**Background**

Police and army bomb teams must look at, move and disrupt suspect objects while their people stay well back. They need a tracked bomb disposal robot with an arm, which comes out of an ordinary van and works in houses, on staircases and round parked vehicles.

**Goals**

- Lift 4.5 kg at 1.2 m ahead of the arm's base.
- Give the operator a view from 1.8 m above the ground, into a lorry's cab.
- Drive at 6 km/h on the flat, and climb stairs of 40 degrees with steps 200 mm high.
- Work for four hours on one charge.
- Obey by radio and, where radio is jammed or forbidden, by a second link out to 150 m.
- Fire a disruptor on command, and never through one fault alone.
- Carry a user's sensor case of 120 x 200 mm, with supply and network.

**Constraints**

- No wider than 600 mm, for aisles and doors.
- 29 kg ready to work.
- Power comes from BB-2590 packs, which users already hold: 112 x 62 x 127 mm, 28.8 V, 290 Wh, 1.4 kg. They are changed from outside.
- Rain, mud, grit and hosing down.
- It is carried at one person's side by a grip that bears 320 N, or by two people, with 160 N at the tail.
- 250 robots a year, at a cost to make of 35,000 euros each.
- The maker is a precision machining firm. Its tooling money covers a dozen simple moulds at most, and a small team assembles by hand.

**Design reasoning**

**What stairs and reach ask for**

A 40 degree flight with 200 mm steps has its nosings 311 mm apart along the slope. At 29 kg the climb takes 183 N of pull. The lift is 44 N at 1.2 m, or 53 N m before the arm's own weight. These two figures set the chassis and the arm.

**A short track that grows on stairs**

A plain track with 508 mm between axles at times rests on one nosing only, and rocks there. A fixed track of 765 mm would always span two, but would be that long in every corridor too. I keep the short track and add two flippers, 257 mm from axle to tip roller and with belts of their own, on the front axle. Laid flat on the ground ahead, they give 759 mm; raised, they reach over the first step.

Twelve rollers a side carry each lower run between the wheels, where nosings press. The main belts are guided by lugs in a groove of the wheels, so these need no flanges.

**Two drives on one axle line**

Each track has a 5.3 N m gearmotor and 2:1 of gears. About 10 N m at the belt cord's 81 mm radius gives 124 N a side, 248 N in all. At the motor's rated 490 rpm the robot does 7.5 km/h.

The flippers could have a motor each, but they always move together. One motor turns a 20 mm shaft that runs through both hollow track axles. It gives 39 N m x 1.6 = 62 N m; half the robot's weight on the flipper tips asks 42. A fall on the flippers would break the gearbox, so a clutch slips first: 20.5 kN x 0.11 x 2 faces x 18.8 mm = 85 N m, under the 104 N m of the motor's peak. At a friction of 0.13 it is 100, so each clutch must be set by its measured slip.

**Packs inside the belts**

Cruising takes about 230 W and the electronics some 40 W more. Three packs would give 218 W for four hours; four give 290 W. Two packs stand inside each track loop, which leaves the hull to drives and boards, and the space behind it to the sensor case.

**An arm that folds past itself**

A separate camera mast would add a long tube and its drives. Instead the third link has the gripper at one end and the camera head at the other. Links of 560, 600 and 570 mm put the lens 2.0 m above the floor, or the grip 1.35 m from the shoulder. Their tubes lie 55, 105 and 40 mm beside the turret's axis, so the second folds down beside the other two, and only the third lies over the first.

The tubes are 6061, 45 x 2, 40 x 1.5 and 35 x 1 mm. The first sees 100 N m / 2,780 mm³ = 36 MPa where it leaves its spigot.

**Torque along the arm**

At full reach the load asks 44 N x 1.35 m = 59 N m of the shoulder, and the arm's weight about 41 more. A planetary gearmotor like the flippers' weighs 830 g for 39 N m, and leaves the wires outside. A strain wave set with a frameless motor weighs 640 g, gives 0.9 x 160 x 0.75 = 108 N m, and lets the harness through its middle. The shoulder and both elbows use this pattern in three sizes.

- Elbow 1: 35 N m from the load and about 15 from the arm, of 50.
- Elbow 2: 8.2 N m from the load, of 9, with the head's weight pulling the other way.
- Turret: 15 N m x 2.4 = 36 N m. The full 100 N m on a side slope of 20 degrees takes 34 of it, so friction there must be measured. Crossed rollers, good for 320 N m, carry the tilting moment.
- Gripper roll: 1.8 N m with the load 40 mm off its axis, of 5.
- Head tilt: 0.9 kg at 70 mm is 0.6 N m, of 3. Pan gives 2 N m and works square to the head's weight when level.

The cost aim decides where this pattern stops. The small axes tolerate some play, so they get plain gearmotors, and five copies of one circuit board serve them and the spooler.

**A grip that stays shut**

One gearmotor turns a worm between two bronze wheels, one for each finger. Each finger gives 6 N m, or 67 N at 90 mm. With rubber studs at a friction of 0.5 the pair holds 67 N against the load's 44. Wet or muddy objects must still give 0.33, which is to be tested. The worm's lead angle is only 6.3 degrees, and a 270:1 gearbox stands behind it, so the fingers should not push it back. Greased and shaken, it might still creep and drop a bomb, so this motor too has a power-off brake. With a 20 W motor the brake would ask for a longer spindle. The head tilt's type, of 5 W, has its brake within the same 52 mm and gives the 2 N m as well. It is only slower: a finger's whole swing of 90 degrees takes 15 s instead of 4.5.

**The link and the firing line**

Copper network cable is good for 100 m, so the second link is optical fibre: 220 m weigh 330 g. The robot lays it from its own reel and drags nothing. Rollers draw it off, an arm winds it evenly, and the eyes and the nozzle flare at its least bend radius of 12 mm.

The firing terminals sit on the head. A bought safe-and-arm unit keeps them shorted until a key is screwed in and a separate arming line is on, and then still waits for its own order.

**Water, wires and the stop button**

The hull's deck lies on a foam gasket, squeezed from 1.5 to 1 mm, where metal sleeves stop it. The shafts of chassis, turret and arm joints pass O-rings or lip seals. Bearings alone won't stop a hose, so the gripper roll has an O-ring in front of its bearing, and the grip's worm one between its teeth and the motor. Head tilt and pan have only their bearings and need such seals too. But the tilt's bearings lie 1 mm behind the yoke's cheeks, and the pan's lower one 0.5 mm inside its housing, so deeper seats must be worked out first. The spooler's boards are potted, but its motors and fibre encoder have no seals yet and need sealed types. The arm's own cables run inside tubes, hollow shafts and slip rings, where nothing can snag them. The stop button drops two relays in series; the motors lose their supply and the power-off brakes close.

**Moulds only where count or rubber asks for them**

The robot needs 24 road rollers, 6,000 a year, and these pay for a mould. So do the wheels, tip rollers and flipper guides. The belts and the arm's two rubber pads have to be pressed in moulds whatever their number, which makes nine in all. Nylon wheels are moulded round aluminium sleeves, which seat the bearings.

Everything else avoids tooling. Hull, deck and joint drums are milled from 6061, with the bearing seats cut in the solid. Side plates are laser-cut 7075. Axles and hubs are turned, spur gears hobbed and hardened. Board carriers, some covers and the reel's drum are printed in nylon powder. Motors, reducers, bearings, cameras, radio and computer are bought.

**Order of assembly and service**

Boards and track gears go into the hull, then the side plates, rear box, spooler, axles and flipper drive. Rollers, packs and wheels follow, and the belts are run on from the side. The deck closes the hull with turret and shoulder on it. The arm is added from the base out, each tube pinned and clamped on its spigots. Packs come out sideways, with their covers and contact block, on a few screws.

**Check against the brief**

- Lift: met ahead of the robot by torque, 4.5 kg at 1.35 m, but elbow 1 has no margin there; at the 1.2 m asked, with the forearm sloping, it needs about 41 of its 50 N m. The flippers must lie forward, and balance is to be tested. Over the side the chassis holds back about 52 N m, and the load alone takes 50, so a full load must be drawn in. The computer must stop arm, flippers and tracks short of tipping, from the joints' angles, the slope and the shoulder's torque, at limits yet to be worked out.
- View: met, 2.0 m.
- Speed: met, 7.5 km/h at rated motor speed.
- Stairs: the slope takes 208 N of the 248 at the real mass. The belts' drag comes on top and must be measured: beyond 40 N it needs the motors' short peak. Grip and balance to be tested.
- Four hours: 1,160 Wh against about 1,080; to be tested.
- Links: radio to be tested; the second link met, 220 m.
- Firing safety: not shown. Arming line and order both come over one CAN bus, so whether one fault can give both must be worked out, then tested.
- Sensor case: met up to about 70 mm of height, with 140 x 220 mm clear. Above that the fibre's coupler and lead leave 114 mm of width, so they must move unless the buyer's case is lower. Supply and network met: three ports with 28.8 V, 2 A and Ethernet.
- Width: met, 521 mm.
- Mass: missed. Chassis 17.1, packs 5.6, flippers 2.7 and arm 7.9 make about 33 kg. Two packs fewer would still leave 30.5 kg, so the buyer must say: will 33 kg do, carried by two, or which goal may shrink?
- Packs: met, four BB-2590 changed from outside.
- Weather: missed until head tilt, pan and the spooler's motors have seals; the rest to be tested.
- Carrying: missed by weight, strength to be tested. At its real mass the robot hangs about 325 N on the side grip, just over the 320 asked. The grip stands off its seat, so this twists the seat with about 30 N m. One M6 screw would take 3.3 kN of that at the rod's edge; two, one from each side, take about 1.7 kN each. The inner one starts in the dry hull, so a bonded seal under its head keeps out the water that gathers round the rod. Both grips must still be worked out for the real weight and its jolts.
- Moulds: met in number, nine, but three of them need slides and are not simple. Whether the three moulds saved pay for the slides must be priced.
- Cost: not costed. Plain gearmotors, the shared board and the few moulds serve it.

The model below still lacks the seals of head tilt, pan and spooler, and the tipping limits. These, the strength of both grips and the buyer's answer on mass hold up its release. So do the tests still open, firing safety first, the price of the slides and the cost of the whole.

design.py (build123d, millimetres) builds the pieces and their assembly, and ends with product, the parts list, where each made piece names the folder of its shop programs. Its other words: bodies: what moves as one, the first standing still; joins: how the copies of a body hold; joints: a tree, each at 0 in the pose drawn; couples: gears, screws, belts and cables; cables: drawn only; order: each copy with the way it comes from, and how far; show: about six seconds of the product at work; yearly: how many are made in a year; spec: the ratings, loads, sizes and flows of such a product; drives: what moves each axis; tools: tool points with their payload. Part 1 of 7:

FILE: design.py
"""Tracked bomb disposal robot: flipper chassis, three-link arm, gripper, camera head and fibre spooler."""
import math
from contextlib import contextmanager
from functools import cache
from typing import NamedTuple

from build123d import *


FLIPPER_ANGLE, TURRET_ANGLE, SHOULDER_ANGLE, ELBOW_ANGLE, WRIST_ANGLE = -8, 168, 169, -161, 175.5
ROLL_ANGLE, FINGER_ANGLE, TILT_ANGLE, PAN_ANGLE, CAMERA_ANGLE, VISOR_ANGLE = 4, 2, -48, 0, 180, 35

# Running gear
AXLE_Y, AXLE_Z = 254, 89
CLEAT_H, BELT_T, RIB_H, PITCH_RISE = 7, 3, 3, 4.85  # the cord lies PITCH_RISE outside the wheel's rim
WHEEL_R = AXLE_Z - CLEAT_H - BELT_T - RIB_H
TRACK_X, TRACK_W, TRACK_CLEATS, TRACK_RIBS = 165, 76, 36, 108
WHEEL_W, WHEEL_HUB_R, WHEEL_RING_R, WHEEL_SEAT, SPOKES, SPOKE_ROOT, TOOTH_H = 70, 27, 60, 37, 18, 1, 2.5
WHEEL_IN, WHEEL_OUT = TRACK_X - WHEEL_W / 2, TRACK_X + WHEEL_W / 2
DOWEL_PCD, DOWEL_D, DOWEL_L, DOWELS = 46.5, 4, 24, 6
DOWEL_SLOT = (DOWEL_D + 0.7, DOWEL_D + 0.28)  # along a wheel's radius and across it, at the mouth
DRAFT, PLAY, BOND = 0.6, 0.1, 0.05  # of mouldings, of broached bores, and of bonded seats
ROOT_R = 1  # inside corners of the acetal mouldings, half their wall
SEAL_LEAD, SEAL_LEAD_L, SHAFT_LEAD_L = 20, 0.8, 1.5  # angle and lengths of the O-rings' lead-ins, ISO 3601-2
SLEEVE_BORE, SLEEVE_D, SLEEVE_LIP_T = WHEEL_SEAT - 0.03, 39.6, 1.5  # the wheels' moulded-in hubs
LUG_H, LUG_ROOT, LUG_TIP, LUG_WAY, FIN_T = 5, 10, 7.5, 11, 2.2  # the main belts' guide lugs above their ribs, and the way in which they run
ROLLER_D, ROLLER_L, ROLLER_PITCH, ROLLERS = 26, 66.5, 31, 12
ROLLER_PIN_D, ROLLER_TIP_D, ROLLER_PIN_L, ROLLER_FOOT_D, ROLLER_FOOT_T = 13, 8, 67, 22, 2.5
ROLLER_WASHER_D, ROLLER_WASHER_T = 15, 1.2  # ISO 7093 M5
CORD_T, CORD_EDGE, CORD_NOSE, TRACK_SHORT, FLIPPER_SHORT = 0.6, 5, 0.8, 2.4, 1.6  # the belts' cord, and how much shorter than their wheels' centres they are made
ROLLER_Z = AXLE_Z - WHEEL_R + ROLLER_D / 2
FLIPPER_X, FLIPPER_L, FLIPPER_W, FLIPPER_T, TIP_R, FLIPPER_CLEATS, FLIPPER_RIBS = 233, 257, 47, 4, 22, 20, 61
HALF_WHEEL_W, HALF_WHEEL_GAP, HALF_WHEEL_LIP, WHEEL_FLANGE_R, TIP_W, TIP_AXLE_D = 24.5, 3, 7, 83, 21, 8
GUIDE_AT, GUIDE_L, GUIDE_H, GUIDE_W, GUIDE_RIB_PITCH, GUIDE_RIB_T, GUIDE_RIBS = 143, 188, 20, 21, 32, 1.8, 6
FLIPPER_TAPER = math.degrees(math.asin((WHEEL_R - TIP_R) / FLIPPER_L))
SHAFT_D, SHAFT_END, SHAFT_FLAT, SHAFT_SHOULDER = 20, 254.5, 7.5, 229.7
AXLE_D, AXLE_BORE, AXLE_IN, AXLE_OUT = 30, 23, 89, 228
INNER_BEARING_X, OUTER_BEARING_X, GEAR_X, GEAR_W, CARRIER_D, AXLE_SEAT = 93, 115, 104, 9, 65, 54.97
GEAR_KEY_X, DRIVER_KEY_X, DRIVER_END, FLANGE_T = 108.5, 211.5, 223, 3

# Hull
HULL_X, HULL_BACK, HULL_NOSE, HULL_FLOOR, HULL_TOP, HULL_WALL, NOSE_R = 123, 18, 291, 33, 124, 2.5, 44
CAVITY_X, CAVITY_NOSE, MOTOR_WALL_X, GEAR_WALL_X, HULL_PAD = 92, 285, 96, 102, 41.5
SIDE_T, SIDE_LOW, SIDE_TOP = 3, 15, 157
SIDE_X = HULL_X + SIDE_T
DECK_BACK, DECK_NOSE, DECK_BASE, DECK_EDGE, DECK_TOP, DECK_FLAT = 37, 289, 125, 144, 153, 60
DECK_RIB_Y, DECK_RIB_T = 222, 6  # takes the arm's moment to the screws
GASKET_T, LIMITER_D, SEAL_T = 1.5, 7, 1  # the deck's foam gasket when free, the sleeves that limit its squeeze, and bonded seals
FLOOR_Z, FLOOR_T = 50, 1.5
BOX_BACK, BOX_FRONT, BOX_TOP = -278, -237, 100
PORT_PITCH, PORT_Z = 82, 92
PANEL_W, PANEL_H, PANEL_T, PANEL_Z = 60, 30, 3, 80
SOCKET_AT, BUTTON_AT, LAMP_AT, AUDIO_AT = (-13, 82), (12, 85), (5, 72), (17, 72.5)
BLOCK_W, BLOCK_L, BLOCK_H, BLOCK_Y = 58, 68, 28, 84
HANDLE_AT, HANDLE_D, HANDLE_SEAT, HANDLE_RISE, HANDLE_BEND, HANDLE_CROSS, HANDLE_L = (-107, 150), 18, 129, 47, 32, 8, 112
HANDLE_BORE = (13, 100)  # drilled out under the grip
HANDLE_BOSS = 13  # from the rod's axis to the inner face of its boss in the deck
SADDLE_X, SADDLE_TOP = 62, 176
WHIP_AT, WHIP_X, WHIP_L, WHIP_BOW, WHIP_LEANS, WHIP_TURNS = (-290, 58), 110, 290, 45, (15, 0), (75, 0)
PACK_L, PACK_W, PACK_H = 127, 62, 112  # BB-2590 battery
PACK_X, PACK_Y, PACK_Z = 133.7, 36, 98.5
CRADLE_X, CRADLE_H, COVER_T, COVER_IN, FRAME_Y, FRAME_T = 196, 113, 1.2, 43, 163.5, 8
COVER_OUT = FRAME_Y + FRAME_T
FRAME_H = CRADLE_H + 2 * COVER_T + 0.6
FEEDS_AT, GLANDS_AT, BOX_GLAND_AT, DECK_GLAND_AT = ((27, 83), (27, 104)), ((-76, 73), (-57, 73)), (-28, 62), (0, 106)  # where cables pass
COAX_AT, LEAD_HOLE = ((-98, 76), (98, 76)), 2.8
FIBRE_GLAND_AT, RESISTOR_AT = (-47, 110), (-55, 187)
LEDGE_X, LEDGE_BACK, LEDGE_FOOT, LEDGE_TOP = -47, -5, FLOOR_Z + 5, 78
COMPUTER_AT, COMPUTER_H, RACK_H = (0, 73), 18, 7
BRACKET_X, STEADY_X, BRACKET_T, JOURNAL_D = 31, 66.5, 8, 18
CLUTCH_X, CLUTCH_LAND, CLUTCH_GEAR_W, CLUTCH_THREAD, CLUTCH_FLATS, ENCODER_SEAT = 40, 8.5, 15.5, 30, 26, 39
LINING_D, LINING_T, CLUTCH_PLATE_T, CLUTCH_NUT_H, CLUTCH_KEY_L = 44, 1.5, 4, 9, 36
CLUTCH_SPRINGS, CLUTCH_SPRING_D, CLUTCH_SPRING_T, CLUTCH_SPRING_CONE = 2, 45, 2.75, 0.15  # nested, as fitted

# Spooler
SPOOLER_X, SPOOLER_BACK, SPOOLER_FRONT, SPOOLER_TOP, SPOOLER_T = -52, -281, -142, 165, 2
REEL_AT, REEL_D, REEL_CORE, REEL_W, REEL_X, REEL_T, COUPLER_D, COUPLER_L = (-60, 158), 152, 96, 58, -114, 1, 9, 31
SPLICE_R = 62
FIBRE_BEND, COUPLER_RISE, STAY_SPACER_H = 12, 19, 22  # the fibre's least radius
FEED_Y, FEED_ROLLER_D, FEED_NIP, FEED_T = -258, 20, 0.4, 2.5
WIND_Y, WIND_L, EYE_D, EYE_L, GUIDE_TUBE = -226, 96, 7, 10, (5, 3)  # pivot and length of the level wind's arm, its eyes, and the tube to the nozzle
SPOOLER_MID, NOZZLE_AT, SPOOLER_LEADS_AT, NOZZLE_L, NOZZLE_R = -90, (-83, 113), (-111, -198), 28, 5

# Arm
TURRET_Y, SHOULDER_Z, FOOT_D, FOOT_TOP = 246, 207, 70, 160
TURRET_BEARING, TURRET_BEARING_Z, TURRET_PILOT, TURRET_RING_T = (45, 70, 10), 140, 3, 4  # crossed rollers, good for a tilting moment of 320 N m
TURRET_SEAL_D, TURRET_SEAL_Z, TURRET_GROOVE = 60, 151.8, (57.5, 1.8)  # the deck's bore, the O-ring's level, and its groove's floor and width
TURRET_NIP = 0.3  # each ring stands so far out of its seat, and is 0.12 narrower at most: the clamps bear on the rings alone
LINK_1, LINK_2, LINK_3 = 560, 600, 570
TUBE_1_X, TUBE_2_X, TUBE_3_X, TUBE_1_OFFSET, TUBE_3_OFFSET = 55, 105, 40, 15, 14
TUBE_1, TUBE_2, TUBE_3 = (45, 2), (40, 1.5), (35, 1)  # diameter, wall; the third carries only the head, with 31 MPa at its drive's peak
SPIGOT_L, SPIGOT_BORE, HEAD_SPIGOT_BORE, NECK_L, NECK_BLEND, COLLAR_L, COLLAR_T, SLIT = 30, 32, 28, 5, 4.2, 28, 2, 3
SHOULDER_SPIGOT_L, ELBOW_SPIGOT_L, SLIT_L = 60, 45, 22  # the rated lift bears on their ends with 4 MPa, half the collars' pressure
TUBE_PIN_D, TUBE_PIN_L, TUBE_PIN_AT = 4, 6, 12  # pins through tube and spigot, under the collars
POST_R, POST_BACK, POST_FLANGE_D, POST_WAY_X, POST_ROOM_X = 24, -19, 72, -11, -6.5
SHOULDER_FLATS, SHOULDER_FLATS_L = 74, 9
ELBOW_HOUSING_X = (30, 80)
CAMERA_X, CAMERA_Y, CAMERA_H, CAMERA_R, CAMERA_EDGE = (-101, -33), (-29, 27), 32, 2.5, 2
CAMERA_BUSH_L, CAMERA_TRUNNION = 8, 25.95
WRIST_X, WRIST_Y, WRIST_Z, RIDGE_R, WRIST_WALL, WRIST_BULKHEAD, WRIST_PLATE_T = (-31.5, 36.5), 62, (-34.5, 16), 23, 2, -46, 9
ROTOR_SEAT, TILT_SEAT, PAN_SEAT, ROLL_SEAT = 14.99, 20.98, 25.98, 36.98  # press seats of the bearings that no clip holds
WRIST_COVER_T, WRIST_CAMERA_AT = 5, (-17, -23)
PALM_BACK, FINGER_Y, FINGER_X, FINGER_L, BLADE_L, BLADE_ANGLE, STUD_PITCH, STUDS = -78, -96, 15, 50, 80, 47, 11, 5
WORM_MODULE, WORM_D, WORM_L, WORM_NECK, WORM_TEETH, WORM_WHEEL_W, PIVOT_D, PIVOT_FLAT, WORM_ROOM = 1.25, 11.25, 14, 8, 15, 7, 7.9, 2.4, 12.5
WORM_BACKLASH, PALM_X, PALM_H, PALM_COVER_T = 0.2, 26, 18, 2
PALM_FRONT = FINGER_Y - WORM_ROOM - 3
YOKE_X, YOKE_GAP, YOKE_BOX, YOKE_R, YOKE_ARM, YOKE_FLOOR, TILT_MOTOR_Y = 39, 20, (-130, -84), 18, 15, 26, -105
YOKE_END_T, YOKE_PILOT = 3, 23
PULLEY_TEETH, PULLEY_PITCH, PULLEY_X = (16, 24), 3, 27  # HTD 3M
HEAD_RISE, HEAD_X, HEAD_Y, HEAD_H, HEAD_WALL, BEZEL_T, PAN_FLAT = 32, 39, (-75, 29), 82, 2.5, 6, 7.7
LENS_AT, HEAD_LAMPS, VISOR_AT, FIRING_X, POSTS_AT, PILOT_AT = (-12, 46), ((19, 32), (19, 56)), (32, 77), -56, ((-47, 62), (-47, 40)), (28, 67)
ARMING_KEY_AT, FIRING_TOP, NOTCH_DEPTH, POST_HOLE, VENT_AT = (-44.5, -44), HEAD_H - 8, 0.7, 6.4, (PILOT_AT[0], PILOT_AT[1] - 10)
POST_WALL, KEY_SOCKET_THREAD, KEY_SOCKET_H = 4, 7, 2.5
SERVO_BOARD, JOINT_BOARD, TWIN_BOARD, POWER_BOARD, BOARD_T, BOARD_HOLE, SPACER_H = (32, 84), (32, 108), (34, 44), (74, 84), 1.6, 3.2, 4
SERVO_PLUGS = {"in": (4, -35.5), "motor": (10.5, -12.5), "sensor": (12.3, 19)}
JOINT_PLUGS = {"in": (-3, -47.5), "motor": (9.6, -49), "out": (3, 47.5), "sensor": (12.3, 9), "tool": (0, 29), "video in": (-11.5, 32), "video out": (11.5, 32)}
TWIN_PLUGS = {"in": (3, -17.5), "out": (-3, 17.5), "first": (-13, -4.8), "second": (13.3, 5), "lamps": (13.6, -8.4)}
POWER_PLUGS = {"pack 1": (-24, -35), "pack 2": (-16, -35), "pack 3": (-8, -35), "pack 4": (0, -35), "flippers": (-28, 35), "left": (-13.5, 35), "right": (1, 35), "arm": (15.5, 35),
               "turret": (32, 25), "spooler": (32, 10.5), "resistor": (14, 8), "rear": (33, -5), "computer": (32, -20),
               "payload 1": (12, -37), "payload 2": (21.5, -37), "payload 3": (31, -37)}


class Joint(NamedTuple):
    """Sizes of a strain wave joint along its axis; z = 0 is the outer side of its output bearings"""
    label: str
    size: int
    ratio: int
    x: float  # where z = 0 lies across the arm
    drum: tuple  # diameter, from x, to x
    cap_h: float
    bearing: tuple  # bore, outside, width
    rows: int  # two ball bearings, or one of crossed rollers
    hub_bolts: tuple  # circle, count, thread
    spline: tuple  # outside, width, pitch diameter, length of the cup up to it
    spline_bolts: tuple
    boss: tuple  # the cup's boss: outside, bore, thickness
    boss_bolts: tuple
    motor: tuple  # outside, air gap diameter, stack, end winding

    span = property(lambda j: j.rows * j.bearing[2])
    hub_top = property(lambda j: j.span + 3)
    seat = property(lambda j: j.hub_top + j.spline[3])
    top = property(lambda j: j.seat + j.spline[1])
    stack = property(lambda j: j.top + CUP_FLANGE + j.motor[3])
    cup_top = property(lambda j: j.stack + j.motor[2] + j.motor[3] + 1.5)
    end = property(lambda j: j.drum[2] - j.x)
    feed = property(lambda j: j.top + (6.5 if j.size > 14 else 3.5))
    feed_d = property(lambda j: 6 if j.size > 14 else 5)  # twin holes from the drum into its spigot
    lane = property(lambda j: j.feed_d / 2 + 0.5)
    spigot = property(lambda j: {25: SHOULDER_SPIGOT_L, 20: ELBOW_SPIGOT_L}.get(j.size, SPIGOT_L))


ELBOW = Joint("Joint", 20, 160, 56, (80, 81, 125), 9, (50, 65, 7), 2, (38, 8, 4), (70, 7.5, 50.8, 21.3), (62, 12, 3), (32, 16, 5), (24, 8, 5), (50, 35, 14, 4))
SHOULDER = Joint("Shoulder", 25, 160, 11, (83, 19, 80), 9, (50, 66, 8), 1, (38, 8, 4), (77, 10, 63.5, 24), (71, 16, 3), (40, 20, 5), (30, 8, 6), (60, 42, 17, 3))
WRIST = Joint("Wrist", 14, 100, 76, (56, 72, 130), 11, (40, 50, 6), 2, (34, 6, 3), (50, 6, 35.6, 18.5), (44, 6, 3), (24, 13, 2.5), (18.5, 6, 3), (35, 21, 10, 2.5))
MOUTH, JOINT_FACE, HUB_FACE, CUP_FLANGE, CAP_SPIGOT = -4, -4.5, 1.5, 3, 6.5
BRAKE_D, BRAKE_L, ENCODER_L, ROTOR_D, ROTOR_FLAT, CABLE_TUBE = 28, 12, 6, 10, 4.5, (6, 5.2)
TUBE_BUSH, LID_HUB_L, LID_RIM = (7, 4), 3.2, 1.2  # a cable tube's bush in the rotor shaft (outside, length), and its seat in the motor lid
ROTOR_END = HUB_FACE - BRAKE_L - 2.8


class Motor(NamedTuple):
    """A gearmotor: its face lies on z = 0 and its shaft points up"""
    d: float
    length: float
    shaft: float
    shaft_l: float
    bolts: tuple  # circle, count, thread

    flat = property(lambda m: m.shaft / 2 - (0.5 if m.shaft < 5 else 0.8 if m.shaft < 8 else 1.5))


TRACK_MOTOR, FLIPPER_MOTOR, TURRET_MOTOR = Motor(58, 96, 10, 15, (66, 4, 4)), Motor(48, 120, 14, 34, (34, 4, 5)), Motor(42, 30, 10, 14, (40, 4, 4))
SMALL_MOTOR, PAN_MOTOR = Motor(22, 52, 5, 15, (17, 2, 2.5)), Motor(22, 44, 5, 9.5, (17, 2, 2.5))
MICRO_MOTOR, REEL_MOTOR, FIBRE_SENSOR = Motor(16, 36, 4, 10, (11, 2, 2)), Motor(32, 44, 6, 16, (24, 3, 3)), Motor(16, 14, 4, 10, (11, 2, 2))


class Stage(NamedTuple):
    """A pair of spur gears; bearing is the direction from the wheel to the pinion"""
    module: float
    wheel: int
    pinion: int
    bearing: float

    distance = property(lambda s: s.module * (s.wheel + s.pinion) / 2)
    ratio = property(lambda s: -s.wheel / s.pinion)


IDLER_STAGE, TRACK_STAGE, FLIPPER_STAGE = Stage(1.5, 40, 40, 190), Stage(1.5, 40, 20, 180), Stage(1.5, 32, 20, 215)
TURRET_STAGE, ROLL_STAGE, PAN_STAGE = Stage(1.25, 48, 20, 270), Stage(1, 36, 20, -35), Stage(1, 30, 18, 0)

# Screws: thread -> pitch, clearance hole, cap head, button head, key
THREADS = {2: (0.4, 2.4, 3.8, 3.5, 1.5), 2.5: (0.45, 2.9, 4.5, 4.7, 2), 3: (0.5, 3.4, 5.5, 5.7, 2.5), 4: (0.7, 4.5, 7, 7.6, 3), 5: (0.8, 5.5, 8.5, 9.5, 4),
           6: (1, 6.6, 10, 10.5, 5), 8: (1.25, 9, 13, 14, 6), 2.9: (1.3, 3.4, 5.5, 5.5, 2.5)}
CLINCH_HOLE = 5.4  # for self-clinching nuts M4
CAP, BUTTON, SUNK, GRUB, TAPPING = "ISO4762", "ISO7380", "ISO10642", "ISO4026", "TAPPING"


# ---------------------------------------------------------------- Features
CUT, KEEP = Mode.SUBTRACT, Mode.INTERSECT
UP = (Align.CENTER, Align.CENTER, Align.MIN)
HERE = Location()
WAYS = {"+X": (1, 0, 0), "-X": (-1, 0, 0), "+Y": (0, 1, 0), "-Y": (0, -1, 0), "+Z": (0, 0, 1), "-Z": (0, 0, -1)}
SIDES = (("right", 1, "+X"), ("left", -1, "-X"))


def polar(radius, angle, centre=(0, 0)):
    return centre[0] + radius * math.cos(math.radians(angle)), centre[1] + radius * math.sin(math.radians(angle))


def circle_of(diameter, count, start=0, centre=(0, 0)):
    return [polar(diameter / 2, start + 360 * k / count, centre) for k in range(count)]


def grid(us, vs):
    return [(u, v) for u in us for v in vs]


def row(pitch, count, middle=0):
    return [middle + pitch * (k - (count - 1) / 2) for k in range(count)]


def facing(way, level, at=(0, 0)):
    """A place whose z points along way. at is (y, z), (x, z) or (x, y) on the plane across that axis."""
    origin = {"X": (level, *at), "Y": (at[0], level, at[1]), "Z": (*at, level)}[way[1]]
    return Location(Plane(origin, x_dir=(0, 1, 0) if way[1] == "X" else (1, 0, 0), z_dir=WAYS[way]))


def seats(way, level, points):
    return [facing(way, level, at) for at in points]


def spin(angle):
    return Rot(0, 0, angle)


FLIP = Rot(180, 0, 0)


def outline(*corners):
    """A sketch through corners (u, v) or (u, v, radius)."""
    with BuildSketch() as sketch:
        with BuildLine():
            Polyline(*[c[:2] for c in corners], close=True)
        make_face()
        for u, v, radius in (c for c in corners if len(c) > 2):
            fillet(sketch.vertices().sort_by_distance((u, v, 0))[0], radius)
    return sketch.sketch


def panel(u0, u1, v0, v1, radius=0):
    return outline(*[(u, v, radius) if radius else (u, v) for u, v in ((u0, v0), (u1, v0), (u1, v1), (u0, v1))])


def rounds(diameter, *centres):
    with BuildSketch() as sketch:
        with Locations(*(centres or [(0, 0)])):
            Circle(diameter / 2)
    return sketch.sketch


def slot(length, width, centre=(0, 0), angle=0):
    with BuildSketch() as sketch:
        with Locations(centre):
            SlotOverall(length, width, rotation=angle)
    return sketch.sketch


def merged(*shapes, less=(), inner=0, outer=0):
    """The sum of sketches less others; inner and outer round its sharp inside and outside corners."""
    with BuildSketch() as sketch:
        for shape in shapes:
            add(shape)
        for shape in less:
            add(shape, mode=CUT)
        for radius, hollow in ((inner, True), (outer, False)):
            if radius and (sharp := sharp_corners(sketch, hollow)):
                fillet(sharp, radius)
    return sketch.sketch


def sharp_corners(sketch, hollow):
    found = []
    for vertex in sketch.vertices():
        at = Vector(vertex)
        legs = [edge.tangent_at(end) * (1 - 2 * end) for edge in sketch.edges() for end in (0, 1) if (edge.position_at(end) - at).length < 1e-4]
        between = legs[0] + legs[1]
        if between.length > 0.05 and any(face.is_inside(at + between.normalized() * 0.05) for face in sketch.faces()) != hollow:
            found.append(vertex)
    return found


def flatted(diameter, flat):
    """A round section with one flat, which faces +x."""
    return merged(rounds(diameter), less=[panel(flat, diameter, -diameter, diameter)])


def keyed(diameter, width, depth):
    """A bore with its DIN 6885 keyway toward +x."""
    return merged(rounds(diameter), panel(0, diameter / 2 + depth, -(width + PLAY) / 2, (width + PLAY) / 2))


@cache
def teeth(module, count, backlash=0.1, throat=None):
    """Involute teeth of 20 degrees, one of them on +x. In a section of a worm wheel, the hob stands further out by throat."""
    pitch, pressure = module * count / 2, math.radians(20)
    base, root, tip = pitch * math.cos(pressure), pitch - 1.25 * module + (throat or 0), pitch + module
    thickness = math.pi * module / 2 - backlash + 2 * (throat or 0) * math.tan(pressure)

    def half(radius):
        roll = math.acos(min(base / radius, 1))
        return math.degrees(thickness / (2 * pitch) + math.tan(pressure) - pressure - math.tan(roll) + roll)

    flank = (max(base, root if throat is None else root + 0.1 * module), pitch + 0.1 * module, tip)
    edges = []
    for k in range(count):
        middle = 360 * k / count
        for side in (-1, 1):
            edges.append(Edge.make_three_point_arc(*[polar(r, middle + side * half(r)) for r in flank]))
            if root < flank[0]:
                edges.append(Edge.make_line(*[polar(r, middle + side * half(r)) for r in (root, flank[0])]))
        edges.append(Edge.make_three_point_arc(*[polar(tip, middle + side * half(tip)) for side in (-1, 0, 1)]))
        edges.append(Edge.make_line(polar(root, middle + half(root)), polar(root, middle + 360 / count - half(root))))
    return Sketch([Face(Wire(edges))])


def prism(sketch, axis, start, end, mode=Mode.ADD, taper=0):
    """Extrudes a sketch along an axis, from one level to another."""
    place = facing("-Y" if axis == "Y" else "+" + axis, start)
    way = Vector(WAYS[("+" if end > start else "-") + axis])
    faces = [face if face.normal_at().dot(way) > 0 else -face for face in sketch.moved(place).faces()]
    return extrude(faces, abs(end - start), dir=way, taper=taper, mode=mode)


def disc(diameter, axis, start, end, *centres, mode=Mode.ADD):
    return prism(rounds(diameter, *centres), axis, start, end, mode)


def turned(*profile, at=(HERE,), mode=Mode.ADD, edge=0.3):
    """Revolves a profile of (diameter, z) or (diameter, z, radius); square outside corners get a lead-in of edge."""
    points = [Vector(p[0] / 2, p[1]) for p in profile]
    sense = sum(a.cross(b).Z for a, b in zip(points, points[1:] + points[:1]))
    corners = []
    for k, here in enumerate(points):
        back, on = points[k - 1] - here, points[(k + 1) % len(points)] - here
        square = abs(back.dot(on)) < 1e-6 and on.cross(back).Z * sense > 0 and min(back.length, on.length) > 3 * edge
        if edge and square and here.X and len(profile[k]) == 2 and mode == Mode.ADD:
            corners += [tuple(here + leg.normalized() * edge)[:2] for leg in (back, on)]
        else:
            corners.append((here.X, here.Y, *profile[k][2:]))
    solid = revolve(outline(*corners).moved(Location(Plane.XZ)).faces(), Axis.Z, mode=Mode.PRIVATE).solid()
    add([solid.moved(place) for place in at], mode=mode)


def bore(diameter, depth, *places):
    """A seat with a lead-in at its mouth, sunk from each place."""
    turned((0, 0), (diameter + 0.8, 0), (diameter, -0.4), (diameter, -depth), (0, -depth), at=places, mode=CUT)


def lead_in(length):
    """How much the lead-in for an O-ring changes a diameter."""
    return 2 * length * math.tan(math.radians(SEAL_LEAD))


def seal_end(d, z, length=SEAL_LEAD_L):
    """The corners of a turned end that is pushed through an O-ring."""
    return [(d, z - length), (d - lead_in(length), z)]


def ring(inside, outside, length, start=0, edge=0.3):
    with BuildPart() as part:
        turned((inside, start), (outside, start), (outside, start + length), (inside, start + length), edge=edge)
    return part.part


def lathed(*profile, edge=0.3):
    with BuildPart() as part:
        turned(*profile, edge=edge)
    return part.part


class Screws(NamedTuple):
    """A set of like screws. Each seat is where a head bears; grip is what the screw passes before its thread bites."""
    kind: str
    d: float
    length: float
    grip: float
    seats: list

    def seen_from(self, place):
        return self._replace(seats=[place.inverse() * seat for seat in self.seats])

    def on(self, *places):
        return self._replace(seats=[place * seat for place in places for seat in self.seats])


def clearance(screws, sink=0):
    """Clearance holes, countersunk for such heads, or counterbored by sink."""
    hole, head = THREADS[screws.d][1], 2.24 * screws.d
    if screws.kind == SUNK:
        top = [(0, 0), (head, 0), (hole, (hole - head) / 2)]
    elif sink:
        head = THREADS[screws.d][2 if screws.kind == CAP else 3] + 0.5
        top = [(0, sink), (head, sink), (head, 0), (hole, 0)]
    else:
        top = [(0, 0), (hole, 0)]
    turned(*top, (hole, -screws.grip), (0, -screws.grip), at=screws.seats, mode=CUT)


def tapped(screws, through=0):
    """Tapped holes, blind with room under the tip or through so much; pilot holes for screws that cut their own thread."""
    d, pitch, start = screws.d, THREADS[screws.d][0], -screws.grip
    if screws.kind == TAPPING:
        d, through = 2.3, through or screws.length - screws.grip + 1
    end = -screws.length - 1.6 * pitch
    floor = [(d, start - through), (0, start - through)] if through else [(d, end), (d - pitch, end), (d - pitch, end - 1.7 * pitch), (0, end - 1.7 * pitch - 0.3 * (d - pitch))]
    turned((0, start), (d, start), *floor, at=screws.seats, mode=CUT)


def tip_room(screws):
    """Dimples behind a tapped plate, so that its screws can't bottom."""
    d, tip = screws.d + 0.8, -screws.length
    turned((0, tip), (d, tip), (d, tip - 1), (0, tip - 1 - 0.3 * d), at=screws.seats, mode=CUT)


def motor_screws(motor, kind, length, grip):
    return Screws(kind, motor.bolts[2], length, grip, seats("+Z", grip, motor_holes(motor)))


def motor_holes(motor):
    return circle_of(*motor.bolts[:2], {2: 90, 3: 30, 4: 45}[motor.bolts[1]])


def board_holes(size):
    return [(k * (size[0] / 2 - 4), k * (size[1] / 2 - 4)) for k in (-1, 1)]


def board_screws(size, place, into_plastic=True):
    heads = seats("+Z", BOARD_T, board_holes(size))
    return (Screws(TAPPING, 2.9, 8, BOARD_T, heads) if into_plastic else Screws(BUTTON, 3, 8, BOARD_T + SPACER_H, heads)).on(place)


# ---------------------------------------------------------------- Chassis: places and screws
AXLE_AT, REAR_AT, TURRET_AT = (AXLE_Y, AXLE_Z), (-AXLE_Y, AXLE_Z), (0, TURRET_Y)
IDLER_AT = polar(IDLER_STAGE.distance, IDLER_STAGE.bearing, AXLE_AT)
TRACK_MOTOR_AT = polar(TRACK_STAGE.distance, TRACK_STAGE.bearing, IDLER_AT)
FLIPPER_MOTOR_AT = polar(FLIPPER_STAGE.distance, FLIPPER_STAGE.bearing, AXLE_AT)
TURRET_MOTOR_AT = polar(TURRET_STAGE.distance, TURRET_STAGE.bearing, TURRET_AT)
ROLLERS_AT = grid(row(ROLLER_PITCH, ROLLERS), [ROLLER_Z])
HULL_BED = HULL_FLOOR + HULL_WALL
RACK_Z = HULL_BED + COMPUTER_H
TRACK_MOTORS = [facing(way, k * (MOTOR_WALL_X + 4), TRACK_MOTOR_AT) for _, k, way in SIDES]
FLIPPER_DRIVE = facing("+X", BRACKET_X, FLIPPER_MOTOR_AT)
TURRET_DRIVE = facing("+Z", DECK_BASE - 3, TURRET_MOTOR_AT)
REEL_DRIVE = facing("+X", -HULL_X + SPOOLER_T + REEL_MOTOR.length, REEL_AT)
FEED_Z, WIND_Z, WIND_AT = NOZZLE_AT[1] + 9, NOZZLE_AT[1] + 13, (REEL_X + REEL_W / 2, WIND_Y)
FEED_DRIVES = seats("-Z", FEED_Z, grid(row(FEED_ROLLER_D - FEED_NIP, 2, NOZZLE_AT[0]), [FEED_Y]))
WIND_DRIVE, WIND_SWING = facing("-Z", WIND_Z, WIND_AT), round(math.degrees(math.asin((REEL_W / 2 - 2.5) / WIND_L)))
ENTRY_EYE, WIND_EYE = facing("+Y", FEED_Y + 17, NOZZLE_AT), facing("+Y", WIND_Y + WIND_L - EYE_L / 2, (WIND_AT[0], NOZZLE_AT[1]))
CRADLES = [Pos(0, 0, PACK_Z) * spin(angle) for angle in (0, 180)]
BAYS = [cradle * turn for cradle in CRADLES for turn in (HERE, FLIP)]
PORTS = seats("-Y", HULL_BACK, grid(row(PORT_PITCH, 3), [PORT_Z]))
HULL_SERVOS = seats("+Z", RACK_Z + RACK_H, grid(row(33.5, 3, -38.5), COMPUTER_AT[1:]))
HULL_POWER = facing("+Z", RACK_Z + RACK_H, (51, COMPUTER_AT[1]))
TURRET_TWIN = facing("+Z", DECK_BASE + SPACER_H, (0, 156)) * spin(90)
SPOOLER_TWIN = facing("+Z", SPOOLER_TOP + 7, (SPOOLER_MID, -198))
FEED_TWIN = facing("-Z", SPOOLER_TOP - SPOOLER_T - 8, (WIND_AT[0], -193))
GPS_AT = (0, (BOX_BACK + BOX_FRONT) / 2 + 2)
GUIDES = [turn * spin(-FLIPPER_TAPER) * Pos(GUIDE_AT, WHEEL_R - 0.3) * face * Pos(0, 0, FLIPPER_T / 2) for turn in (HERE, FLIP) for face in (HERE, Rot(0, 180, 0))]


def both_sides(level, points):
    return [seat for _, k, way in SIDES for seat in seats(way, k * level, points)]


HULL_BOLTS = [(25, 40), (25, 117.5), (100, 39), (100, 118.5), (181, 118.5), (226, 39)]
DECK_BOLTS = grid((-116, 116), (54, 128, DECK_RIB_Y, DECK_NOSE - 6))  # the front pair
TURRET_RING_BOLTS = [polar(41, angle, TURRET_AT) for angle in (0, 45, 135, 180, 225, 315)]
TURRET_PLATE_BOLTS = [(-53, 250), (53, 250), (-36, 177), (36, 177)]
BLOCK_BOLTS = grid(row(BLOCK_W - 10, 2), row(BLOCK_L - 10, 2, BLOCK_Y))
PAYLOAD_HOLES = grid(row(25.4, 3, -208), [139])
SPOOLER_BOLTS = [*PAYLOAD_HOLES[::2], (-72, 136)]
HULL_SCREWS = Screws(SUNK, 4, 12, SIDE_T, both_sides(SIDE_X, HULL_BOLTS))
BOX_SCREWS = Screws(BUTTON, 5, 10, SIDE_T, both_sides(SIDE_X, grid((BOX_BACK + 12, BOX_FRONT - 12), [FLOOR_Z + 9])))
WHIP_SCREWS = Screws(BUTTON, 4, 8, SIDE_T, both_sides(SIDE_X, [WHIP_AT]))
DECK_SCREWS = Screws(CAP, 4, 25, 18.5, seats("+Z", HULL_TOP + 18.5, DECK_BOLTS))
FLOOR_SCREWS = Screws(BUTTON, 4, 6, FLOOR_T, seats("-Z", FLOOR_Z - FLOOR_T, grid(row(70, 4), [6])))
LEDGE_SCREWS = Screws(CAP, 3, 25, 20.5, seats("+Z", LEDGE_FOOT + 20.5, grid(row(38, 4, 37), [6])))
FLOOR_STUDS = Screws(BUTTON, 4, 6, FLOOR_T, seats("+Z", FLOOR_Z, grid((-30, 30), [-178])))  # their heads locate a payload
BOX_FLOOR_SCREWS = Screws(BUTTON, 3, 6, FLOOR_T, seats("-Z", FLOOR_Z - FLOOR_T, grid((-118, 118), (BOX_BACK + 5, BOX_FRONT - 5))))
CARRIER_SCREWS = Screws(BUTTON, 3, 5, FLANGE_T / 2, seats("+Z", SIDE_X + FLANGE_T / 2, [polar(37.5, angle) for angle in (30, 150, 210, 330)]))
STUB_SCREWS = Screws(SUNK, 3, 6, FLANGE_T, seats("+Z", SIDE_X + FLANGE_T, circle_of(39, 6, 0)))
ROLLER_SCREW = Screws(BUTTON, 6, 16, 2 * SIDE_T, [facing("-Z", -2 * SIDE_T)])
ROLLER_TIP_SCREW = Screws(BUTTON, 5, 8, ROLLER_WASHER_T, [facing("+Z", ROLLER_PIN_L + ROLLER_WASHER_T)])
TRACK_MOTOR_SCREWS = Screws(BUTTON, 4, 8, 4, seats("+Z", 0, motor_holes(TRACK_MOTOR)))
FLIPPER_MOTOR_SCREWS = motor_screws(FLIPPER_MOTOR, SUNK, 16, BRACKET_T).on(FLIPPER_DRIVE)
BRACKET_SCREWS = Screws(BUTTON, 5, 16, HULL_PAD - HULL_FLOOR + SEAL_T,
                        seats("-Z", HULL_FLOOR - SEAL_T, grid([x + BRACKET_T / 2 for x in (BRACKET_X, STEADY_X)], row(19.5, 3, FLIPPER_MOTOR_AT[0]))))
COMPUTER_BOLTS = grid((-84, 84), row(60, 2, COMPUTER_AT[1]))
COMPUTER_SCREWS = Screws(BUTTON, 3, 8, HULL_WALL + SEAL_T, seats("-Z", HULL_FLOOR - SEAL_T, COMPUTER_BOLTS))
RACK_SCREWS = Screws(BUTTON, 3, 6, 2, seats("+Z", RACK_Z + 2, COMPUTER_BOLTS))
RESISTOR_SCREWS = COMPUTER_SCREWS._replace(seats=seats("-Z", HULL_FLOOR - SEAL_T, [(RESISTOR_AT[0] + k * 20, RESISTOR_AT[1] + k * 11) for k in (-1, 1)]))
PORT_SCREWS = Screws(BUTTON, 3, 8, 4.5, seats("+Z", 4.5, grid((-23, 23), [0])))
FRAME_SCREWS = Screws(SUNK, 3, 10, SIDE_T, seats("-X", HULL_X, grid([FRAME_Y + FRAME_T / 2], (-38, 38))))
COVER_SCREWS = Screws(BUTTON, 3, 6, COVER_T, seats("+X", CRADLE_X + COVER_T, grid([FRAME_Y + FRAME_T / 2], row(28, 3))))
CONTACT_SCREWS = Screws(CAP, 4, 70, 65, seats("+X", SIDE_X + 65, grid([0], (-39, 50))))
RAIL_SCREWS = Screws(SUNK, 3, 14, 8, seats("+Z", FRAME_H / 2 + 8, grid(row(28, 2, TRACK_X), row(2 * FRAME_Y + FRAME_T, 2))))
HUB_SCREWS = Screws(SUNK, 4, 8, FLIPPER_T, seats("-Z", -FLIPPER_T / 2, circle_of(37, 6, 30)))
GUIDE_SCREWS = Screws(BUTTON, 3, 6, 2.2, seats("+Z", 2.2, grid((-2 * GUIDE_RIB_PITCH, GUIDE_RIB_PITCH), [-12])))
PANEL_SCREWS = Screws(BUTTON, 3, 6, PANEL_T, seats("-Y", BOX_BACK - PANEL_T, grid(row(PANEL_W - 7, 2), row(PANEL_H - 8, 2, PANEL_Z))))
REAR_HANDLE_SCREWS = Screws(BUTTON, 4, 12, 8, seats("-Y", BOX_BACK - 5, grid((-57, 57), (79, 88))))
RADIO_SCREWS = Screws(BUTTON, 5, 10, 4, seats("-Y", BOX_BACK - 1, grid((-41, 41), [PANEL_Z])))
GPS_SCREWS = Screws(BUTTON, 2.5, 5, 2.5, seats("+Z", BOX_TOP + 2.5, circle_of(25, 4, 45, GPS_AT)))
SADDLE_SCREWS = Screws(BUTTON, 4, 10, 4, seats("-Y", BOX_FRONT - 4, grid((52, 110), [BOX_TOP + 9])))
SADDLE_FOOT_SCREWS = Screws(BUTTON, 4, 12, 8, seats("+Y", BOX_FRONT + 5, grid((60, 102), [BOX_TOP - 12])))
BLOCK_SCREWS = Screws(CAP, 3, 35, BLOCK_H + 1.5, seats("+Z", DECK_TOP + BLOCK_H + 1.5, BLOCK_BOLTS))
HANDLE_SCREW = Screws(SUNK, 6, 16, HULL_X + HANDLE_AT[0] - HANDLE_D / 2 + 0.6, [facing("-X", -HULL_X, (HANDLE_AT[1], HANDLE_SEAT + 7))])  # across the rod, so that it can't swivel
HANDLE_INNER_SCREW = Screws(BUTTON, 6, 12, HANDLE_BOSS - HANDLE_D / 2 + 0.6 + SEAL_T, [facing("+X", HANDLE_AT[0] + HANDLE_BOSS + SEAL_T, (HANDLE_AT[1], HANDLE_SEAT + 7))])  # meets it in the same thread, from under the deck
TURRET_PLATE_SCREWS = Screws(CAP, 4, 10, 3, seats("-Z", DECK_BASE - 3, TURRET_PLATE_BOLTS))
TURRET_RING_SCREWS = Screws(SUNK, 4, 12, TURRET_RING_T, seats("-Z", TURRET_BEARING_Z - TURRET_RING_T, TURRET_RING_BOLTS))
TURRET_MOTOR_SCREWS = motor_screws(TURRET_MOTOR, SUNK, 10, 3).on(TURRET_DRIVE)
SPOOLER_SCREWS = Screws(BUTTON, 4, 8, SIDE_T, seats("-X", -SIDE_X, SPOOLER_BOLTS))
REEL_MOTOR_SCREWS = Screws(BUTTON, 3, 6, SPOOLER_T, seats("-Z", -REEL_MOTOR.length - SPOOLER_T, motor_holes(REEL_MOTOR)))
REEL_SCREWS = Screws(TAPPING, 2.9, 9.5, REEL_T, seats("+Z", REEL_T, circle_of(REEL_CORE - 9, 4, 45)))
FEED_BOLTS = grid(row(40, 2, SPOOLER_MID), (-231, -166))
FEED_FRAME_SCREWS = Screws(TAPPING, 2.9, 13, FEED_T + SPOOLER_T, seats("+Z", SPOOLER_TOP + FEED_T, FEED_BOLTS))
FEED_MOTOR_SCREWS = motor_screws(MICRO_MOTOR, SUNK, 6, FEED_T)
NOZZLE_SCREWS = Screws(CAP, 3, 14, 5 + SPOOLER_T + FEED_T, seats("-Y", SPOOLER_BACK - 5, grid(row(28, 2, NOZZLE_AT[0]), NOZZLE_AT[1:])))
CORD_SCREW = Screws(BUTTON, 4, 6, SPOOLER_T, [facing("+Z", SPOOLER_TOP, (SPOOLER_X - 11, SPOOLER_BACK + 13))])
COUPLER_STAY_BOLTS = grid((-170, -150), [150])
COUPLER_STAY_SCREWS = Screws(CAP, 3, 30, STAY_SPACER_H + 2 * SPOOLER_T, seats("+X", SPOOLER_X + STAY_SPACER_H + SPOOLER_T, COUPLER_STAY_BOLTS))
KNOB_AT = facing("+X", SPOOLER_MID + 30, (-214, 181))


# ---------------------------------------------------------------- Hull
def hull_cavity(nose=CAVITY_NOSE):
    return panel(-CAVITY_X, CAVITY_X, HULL_BACK + 3.5, nose, 11)

def make_hull():
    """The tub that carries the drives and the electronics, with a gear pocket in each flank."""
    flank = outline((HULL_BACK, HULL_FLOOR), (HULL_NOSE, HULL_FLOOR, NOSE_R), (HULL_NOSE, HULL_TOP, HULL_NOSE - DECK_NOSE), (HULL_BACK, HULL_TOP))
    bosses = rounds(13, *HULL_BOLTS, *[(y, HULL_TOP - 7) for x, y in DECK_BOLTS if x > 0 and y < AXLE_Y])
    lining = outline((HULL_BACK + HULL_WALL, HULL_BED), (HULL_NOSE - HULL_WALL, HULL_BED, NOSE_R - HULL_WALL), (HULL_NOSE - HULL_WALL, HULL_TOP - HULL_WALL), (HULL_BACK + HULL_WALL, HULL_TOP - HULL_WALL))
    jaw_y, jaw_z = DECK_RIB_Y - 7, AXLE_Z + 15.5
    seat_wall = merged(rounds(CARRIER_D + 7, AXLE_AT), panel(jaw_y, HULL_NOSE, jaw_z, HULL_TOP), panel(AXLE_Y + 19, HULL_NOSE, 0, HULL_TOP),
                       less=[rounds(CARRIER_D + 1, IDLER_AT), rounds(CARRIER_D, AXLE_AT), panel(0, AXLE_Y, AXLE_Z, jaw_z)])  # holds the bearing carrier on all sides but the idler's
    pocket = merged(lining, less=[bosses, seat_wall], outer=4.5)
    gear_wall = merged(rounds(20, IDLER_AT), panel(IDLER_AT[0], AXLE_Y, IDLER_AT[1] - 10, IDLER_AT[1] + 10), panel(jaw_y, AXLE_Y, IDLER_AT[1], HULL_TOP), rounds(CARRIER_D + 7, AXLE_AT),
                       panel(AXLE_Y + 6, HULL_NOSE, 0, HULL_TOP))
    with BuildPart() as hull:
        prism(flank, "X", -HULL_X, HULL_X)
        prism(panel(LEDGE_BACK, HULL_BACK, FLOOR_Z, LEDGE_FOOT), "X", -HULL_X, HULL_X)
        for nose, floor in ((CAVITY_NOSE, HULL_FLOOR + 29), (CAVITY_NOSE - 4, HULL_FLOOR + 21), (AXLE_Y + 14, HULL_PAD)):
            prism(hull_cavity(nose), "Z", floor, HULL_TOP, CUT)
        prism(merged(hull_cavity(AXLE_Y + 21.5), less=[panel(BRACKET_X - 6, HULL_X, 0, HULL_NOSE)], outer=11), "Z", HULL_PAD + 6, HULL_TOP, CUT)
        prism(merged(hull_cavity(AXLE_Y - 3), less=[panel(BRACKET_X - 6, HULL_X, FLIPPER_MOTOR_AT[0] - 28, HULL_NOSE)], outer=11), "Z", HULL_BED, HULL_TOP, CUT)
        for _, k, way in SIDES:
            prism(pocket, "X", k * GEAR_WALL_X, k * HULL_X, CUT)
            prism(merged(pocket, less=[gear_wall], outer=4.5), "X", k * MOTOR_WALL_X, k * GEAR_WALL_X, CUT)
            prism(panel(HULL_BACK + 16, TRACK_MOTOR_AT[0] - 40, HULL_BED + 11, HULL_TOP - 14, 9.5), "X", k * (CAVITY_X + 2), k * MOTOR_WALL_X, CUT)
            bore(AXLE_SEAT, GEAR_WALL_X - INNER_BEARING_X, facing(way, k * GEAR_WALL_X, AXLE_AT))
            disc(49, "X", k * (CAVITY_X - 6), k * GEAR_WALL_X, AXLE_AT, mode=CUT)
            bore(TRACK_MOTOR.d + 0.2, 5, facing(way, k * MOTOR_WALL_X, TRACK_MOTOR_AT))
            bore(CARRIER_D, HULL_X - GEAR_WALL_X, facing(way, k * HULL_X, AXLE_AT))
            tip_room(CARRIER_SCREWS._replace(length=CARRIER_SCREWS.grip + SIDE_T).on(facing(way, 0, AXLE_AT)))
            bore(10, 11, facing(way, k * GEAR_WALL_X, IDLER_AT))
            disc(8, "X", k * (CAVITY_X - 8), k * HULL_X, *FEEDS_AT, mode=CUT)
        for x in row(PORT_PITCH, 3):
            prism(slot(34, 9, (x, PORT_Z)), "Y", HULL_BACK, HULL_BACK + 4, CUT)
        disc(12, "Y", HULL_BACK, HULL_BACK + 4, *GLANDS_AT, mode=CUT)
        disc(8, "Y", HULL_BACK, HULL_BACK + 4, FIBRE_GLAND_AT, mode=CUT)
        tapped(PORT_SCREWS.on(*PORTS), through=3.5)
        tapped(TRACK_MOTOR_SCREWS.on(*TRACK_MOTORS), through=4)
        tapped(FLOOR_SCREWS, through=5)
        tapped(LEDGE_SCREWS, through=5)
        tapped(HULL_SCREWS)
        tapped(DECK_SCREWS)
        clearance(BRACKET_SCREWS)
        clearance(COMPUTER_SCREWS)
        clearance(RESISTOR_SCREWS)
    return hull.part


def make_deck_gasket():
    """Closed-cell EPDM, drawn free; the deck squeezes it by a third"""
    low = (HULL_TOP + DECK_BASE - GASKET_T) / 2
    with BuildPart() as gasket:
        prism(merged(panel(-HULL_X, HULL_X, HULL_BACK, DECK_NOSE), less=[hull_cavity(), rounds(LIMITER_D + 0.2, *DECK_BOLTS)]), "Z", low, low + GASKET_T)
    return gasket.part


def make_deck():
    """The crowned base of the arm, which closes the hull and holds the turret's bearing."""
    crown = outline((-HULL_X, DECK_BASE), (HULL_X, DECK_BASE), (HULL_X, DECK_EDGE), (DECK_FLAT, DECK_TOP), (-DECK_FLAT, DECK_TOP), (-HULL_X, DECK_EDGE))
    bosses = [panel(-39, 39, TURRET_Y - 39, HULL_NOSE + 10, 7), panel(-59, 59, TURRET_Y - 9, TURRET_Y + 10, 6), rounds(11, *TURRET_PLATE_BOLTS[2:]),
              panel(-HULL_X, HULL_X, *row(DECK_RIB_T, 2, DECK_RIB_Y))]
    ring_room = merged(panel(-36, 36, TURRET_Y - 36, TURRET_Y + 36, 6.5), slot(95, 13, TURRET_AT), inner=4.5)
    edge_bosses = [slot(26, 12, (x + math.copysign(6, x), y)) for x, y in DECK_BOLTS] + [panel(x - 15, x + 15, HULL_BACK, DECK_BOLTS[0][1] + 7, 6) for x in (-HULL_X, HULL_X)]
    edge_bosses.append(panel(-HULL_X - 5, HANDLE_AT[0] + HANDLE_BOSS, HANDLE_AT[1] - 30, HANDLE_AT[1] + 13, 3))
    back, front = DECK_BACK + 2.5, DECK_NOSE - 4.5
    with BuildPart() as deck:
        prism(crown, "Y", DECK_BACK, DECK_NOSE)
        prism(panel(-HULL_X, HULL_X, HULL_BACK, DECK_BACK), "Z", DECK_BASE, DECK_BASE + 2.5)
        prism(merged(panel(2.5 - HULL_X, HULL_X - 2.5, back, front), less=bosses + edge_bosses, outer=4.5), "Z", DECK_BASE, DECK_EDGE - 1.5, CUT)
        prism(merged(panel(-105, 105, back, DECK_RIB_Y), less=[*bosses, edge_bosses[-1]], outer=4.5), "Z", DECK_BASE, DECK_EDGE + 0.5, CUT)
        prism(merged(panel(-90, 90, back, front), less=bosses, outer=4.5), "Z", DECK_BASE, DECK_TOP - 6.5, CUT)
        for half, skin in ((DECK_FLAT + 15, 4.5), (DECK_FLAT, 2.5)):
            prism(merged(panel(-half, half, back, DECK_RIB_Y), less=[*bosses, rounds(9, *BLOCK_BOLTS)], outer=4.5), "Z", DECK_BASE, DECK_TOP - skin, CUT)
        disc(34, "Z", DECK_BASE, DECK_BASE + 11.5, TURRET_MOTOR_AT, mode=CUT)
        prism(ring_room, "Z", DECK_BASE, TURRET_BEARING_Z + TURRET_NIP, CUT)
        bore(TURRET_BEARING[1], TURRET_BEARING[2] - TURRET_NIP, facing("-Z", TURRET_BEARING_Z + TURRET_NIP, TURRET_AT))
        turned((0, DECK_BASE), (TURRET_SEAL_D, DECK_BASE), (TURRET_SEAL_D, DECK_TOP - SEAL_LEAD_L), (TURRET_SEAL_D + lead_in(SEAL_LEAD_L), DECK_TOP), (0, DECK_TOP), at=[Pos(*TURRET_AT)], mode=CUT)
        tapped(TURRET_RING_SCREWS)
        disc(HANDLE_D + 0.2, "Z", HANDLE_SEAT, DECK_TOP, HANDLE_AT, mode=CUT)
        disc(8, "Z", DECK_BASE, DECK_TOP, DECK_GLAND_AT, mode=CUT)
        clearance(HANDLE_SCREW)
        disc(HANDLE_INNER_SCREW.d + PLAY, "X", HANDLE_AT[0], HANDLE_AT[0] + HANDLE_BOSS, (HANDLE_AT[1], HANDLE_SEAT + 7), mode=CUT)  # close, so that both screws bear
        clearance(DECK_SCREWS, sink=5)
        tapped(BLOCK_SCREWS, through=6.5)
        tapped(TURRET_PLATE_SCREWS)
    return deck.part


def side_plate(left):
    shape = outline((-195, SIDE_LOW, 20), (195, SIDE_LOW, 20), (298, 45, 35), (298, 125, 25), (272, DECK_EDGE, 20), (45, DECK_EDGE, 10), (25, SIDE_TOP, 10), (-235, SIDE_TOP, 30),
                    (-285, 112, 30), (-304, 46, 12))
    with BuildPart() as plate:
        prism(shape, "X", HULL_X, SIDE_X)
        disc(CARRIER_D + 0.2, "X", HULL_X, SIDE_X, AXLE_AT, mode=CUT)
        disc(25.2, "X", HULL_X, SIDE_X, REAR_AT, mode=CUT)
        disc(8, "X", HULL_X, SIDE_X, *FEEDS_AT, mode=CUT)
        disc(THREADS[4][1], "X", HULL_X, SIDE_X, *PAYLOAD_HOLES, mode=CUT)
        disc(CLINCH_HOLE, "X", HULL_X, SIDE_X, *[tuple(seat.position)[1:] for seat in CONTACT_SCREWS.on(CRADLES[0]).seats], mode=CUT)
        for screws in (HULL_SCREWS, BOX_SCREWS, WHIP_SCREWS, FRAME_SCREWS.on(*BAYS), ROLLER_SCREW.on(*seats("+X", SIDE_X, ROLLERS_AT))):
            clearance(screws)
        for screws in (CARRIER_SCREWS.on(facing("+X", 0, AXLE_AT)), STUB_SCREWS.on(facing("+X", 0, REAR_AT))):
            tapped(screws, through=SIDE_T)
        if left:
            mirror(about=Plane.YZ, mode=Mode.REPLACE)
            clearance(SPOOLER_SCREWS)
            disc(7, "X", -SIDE_X, -HULL_X, polar(REEL_MOTOR.bolts[0] / 2, 270, REEL_AT), mode=CUT)
    return plate.part


def make_right_side_plate():
    return side_plate(False)


def make_left_side_plate():
    return side_plate(True)


def make_bay_floor():
    with BuildPart() as floor:
        prism(panel(-HULL_X + 0.3, HULL_X - 0.3, BOX_BACK, HULL_BACK - 1, 2), "Z", FLOOR_Z - FLOOR_T, FLOOR_Z)
        clearance(FLOOR_SCREWS)
        clearance(BOX_FLOOR_SCREWS)
        clearance(FLOOR_STUDS)
    return floor.part


def make_payload_ledge():
    """The step under the ports, on which a payload's front rests."""
    right = HULL_X - 4
    with BuildPart() as ledge:
        prism(outline((LEDGE_BACK + 1, LEDGE_FOOT), (HULL_BACK, LEDGE_FOOT), (HULL_BACK, LEDGE_TOP), (LEDGE_BACK + 1, LEDGE_TOP, 1.5)), "X", LEDGE_X, right)
        prism(panel(LEDGE_X + 2, right - 2, LEDGE_BACK + 2.5, HULL_BACK), "Z", LEDGE_FOOT, LEDGE_TOP - 2, CUT)
        for seat in LEDGE_SCREWS.seats:
            disc(8.5, "Z", LEDGE_FOOT, LEDGE_TOP, tuple(seat.position)[:2])
        clearance(LEDGE_SCREWS, sink=3)
    return ledge.part


def make_rear_box():
    """The rear cross member, which houses the sealed radio and drains past the floor."""
    with BuildPart() as box:
        prism(outline((BOX_BACK, FLOOR_Z), (BOX_FRONT, FLOOR_Z), (BOX_FRONT, BOX_TOP), (BOX_BACK, BOX_TOP, 3)), "X", -HULL_X, HULL_X)
        prism(panel(8 - HULL_X, HULL_X - 8, BOX_BACK + 3, BOX_FRONT - 3, 7.5), "Z", FLOOR_Z, BOX_TOP - 2.5, CUT)
        prism(panel(-23, 23, PANEL_Z - 12, PANEL_Z + 12, 3.5), "Y", BOX_BACK, BOX_BACK + 3, CUT)
        disc(7, "Z", BOX_TOP - 3, BOX_TOP, GPS_AT, mode=CUT)
        disc(12, "Y", BOX_FRONT - 3, BOX_FRONT, BOX_GLAND_AT, mode=CUT)
        disc(LEAD_HOLE, "Y", BOX_BACK, BOX_BACK + 3, *COAX_AT, mode=CUT)
        for screws in (PANEL_SCREWS, GPS_SCREWS):
            tapped(screws, through=3)
        tapped(BOX_SCREWS, through=9)
        tapped(BOX_FLOOR_SCREWS)
        tip_room(STUB_SCREWS.on(*both_sides(0, [REAR_AT])))
        for screws in (RADIO_SCREWS, REAR_HANDLE_SCREWS, SADDLE_FOOT_SCREWS):
            clearance(screws)
    return box.part


def make_rear_panel():
    with BuildPart() as plate:
        holes = [rounds(12, SOCKET_AT, BUTTON_AT), rounds(6, LAMP_AT, AUDIO_AT)]
        prism(merged(panel(-PANEL_W / 2, PANEL_W / 2, PANEL_Z - PANEL_H / 2, PANEL_Z + PANEL_H / 2, 4), less=holes), "Y", BOX_BACK - PANEL_T, BOX_BACK)
        clearance(PANEL_SCREWS)
    return plate.part


def make_rear_handle():
    with BuildPart() as handle:
        for k in (-1, 1):
            prism(panel(k * 51, k * 70, 63, 93, 3), "Y", BOX_BACK - 5, BOX_BACK)
            prism(outline((k * 63, BOX_BACK - 4), (k * 70, BOX_BACK - 4), (k * 74, -298, 6), (k * 55, -341, 4), (k * 46, -341), (k * 46, -329), (k * 63, -297, 4)), "Z", 60, 74)
            prism(outline((BOX_BACK - 4, 73), (BOX_BACK - 4, 88), (-295, 73)), "X", k * 63, k * 70)
        prism(panel(-342, -326, 58, 76, 6), "X", -50, 50)
        clearance(REAR_HANDLE_SCREWS)
    return handle.part
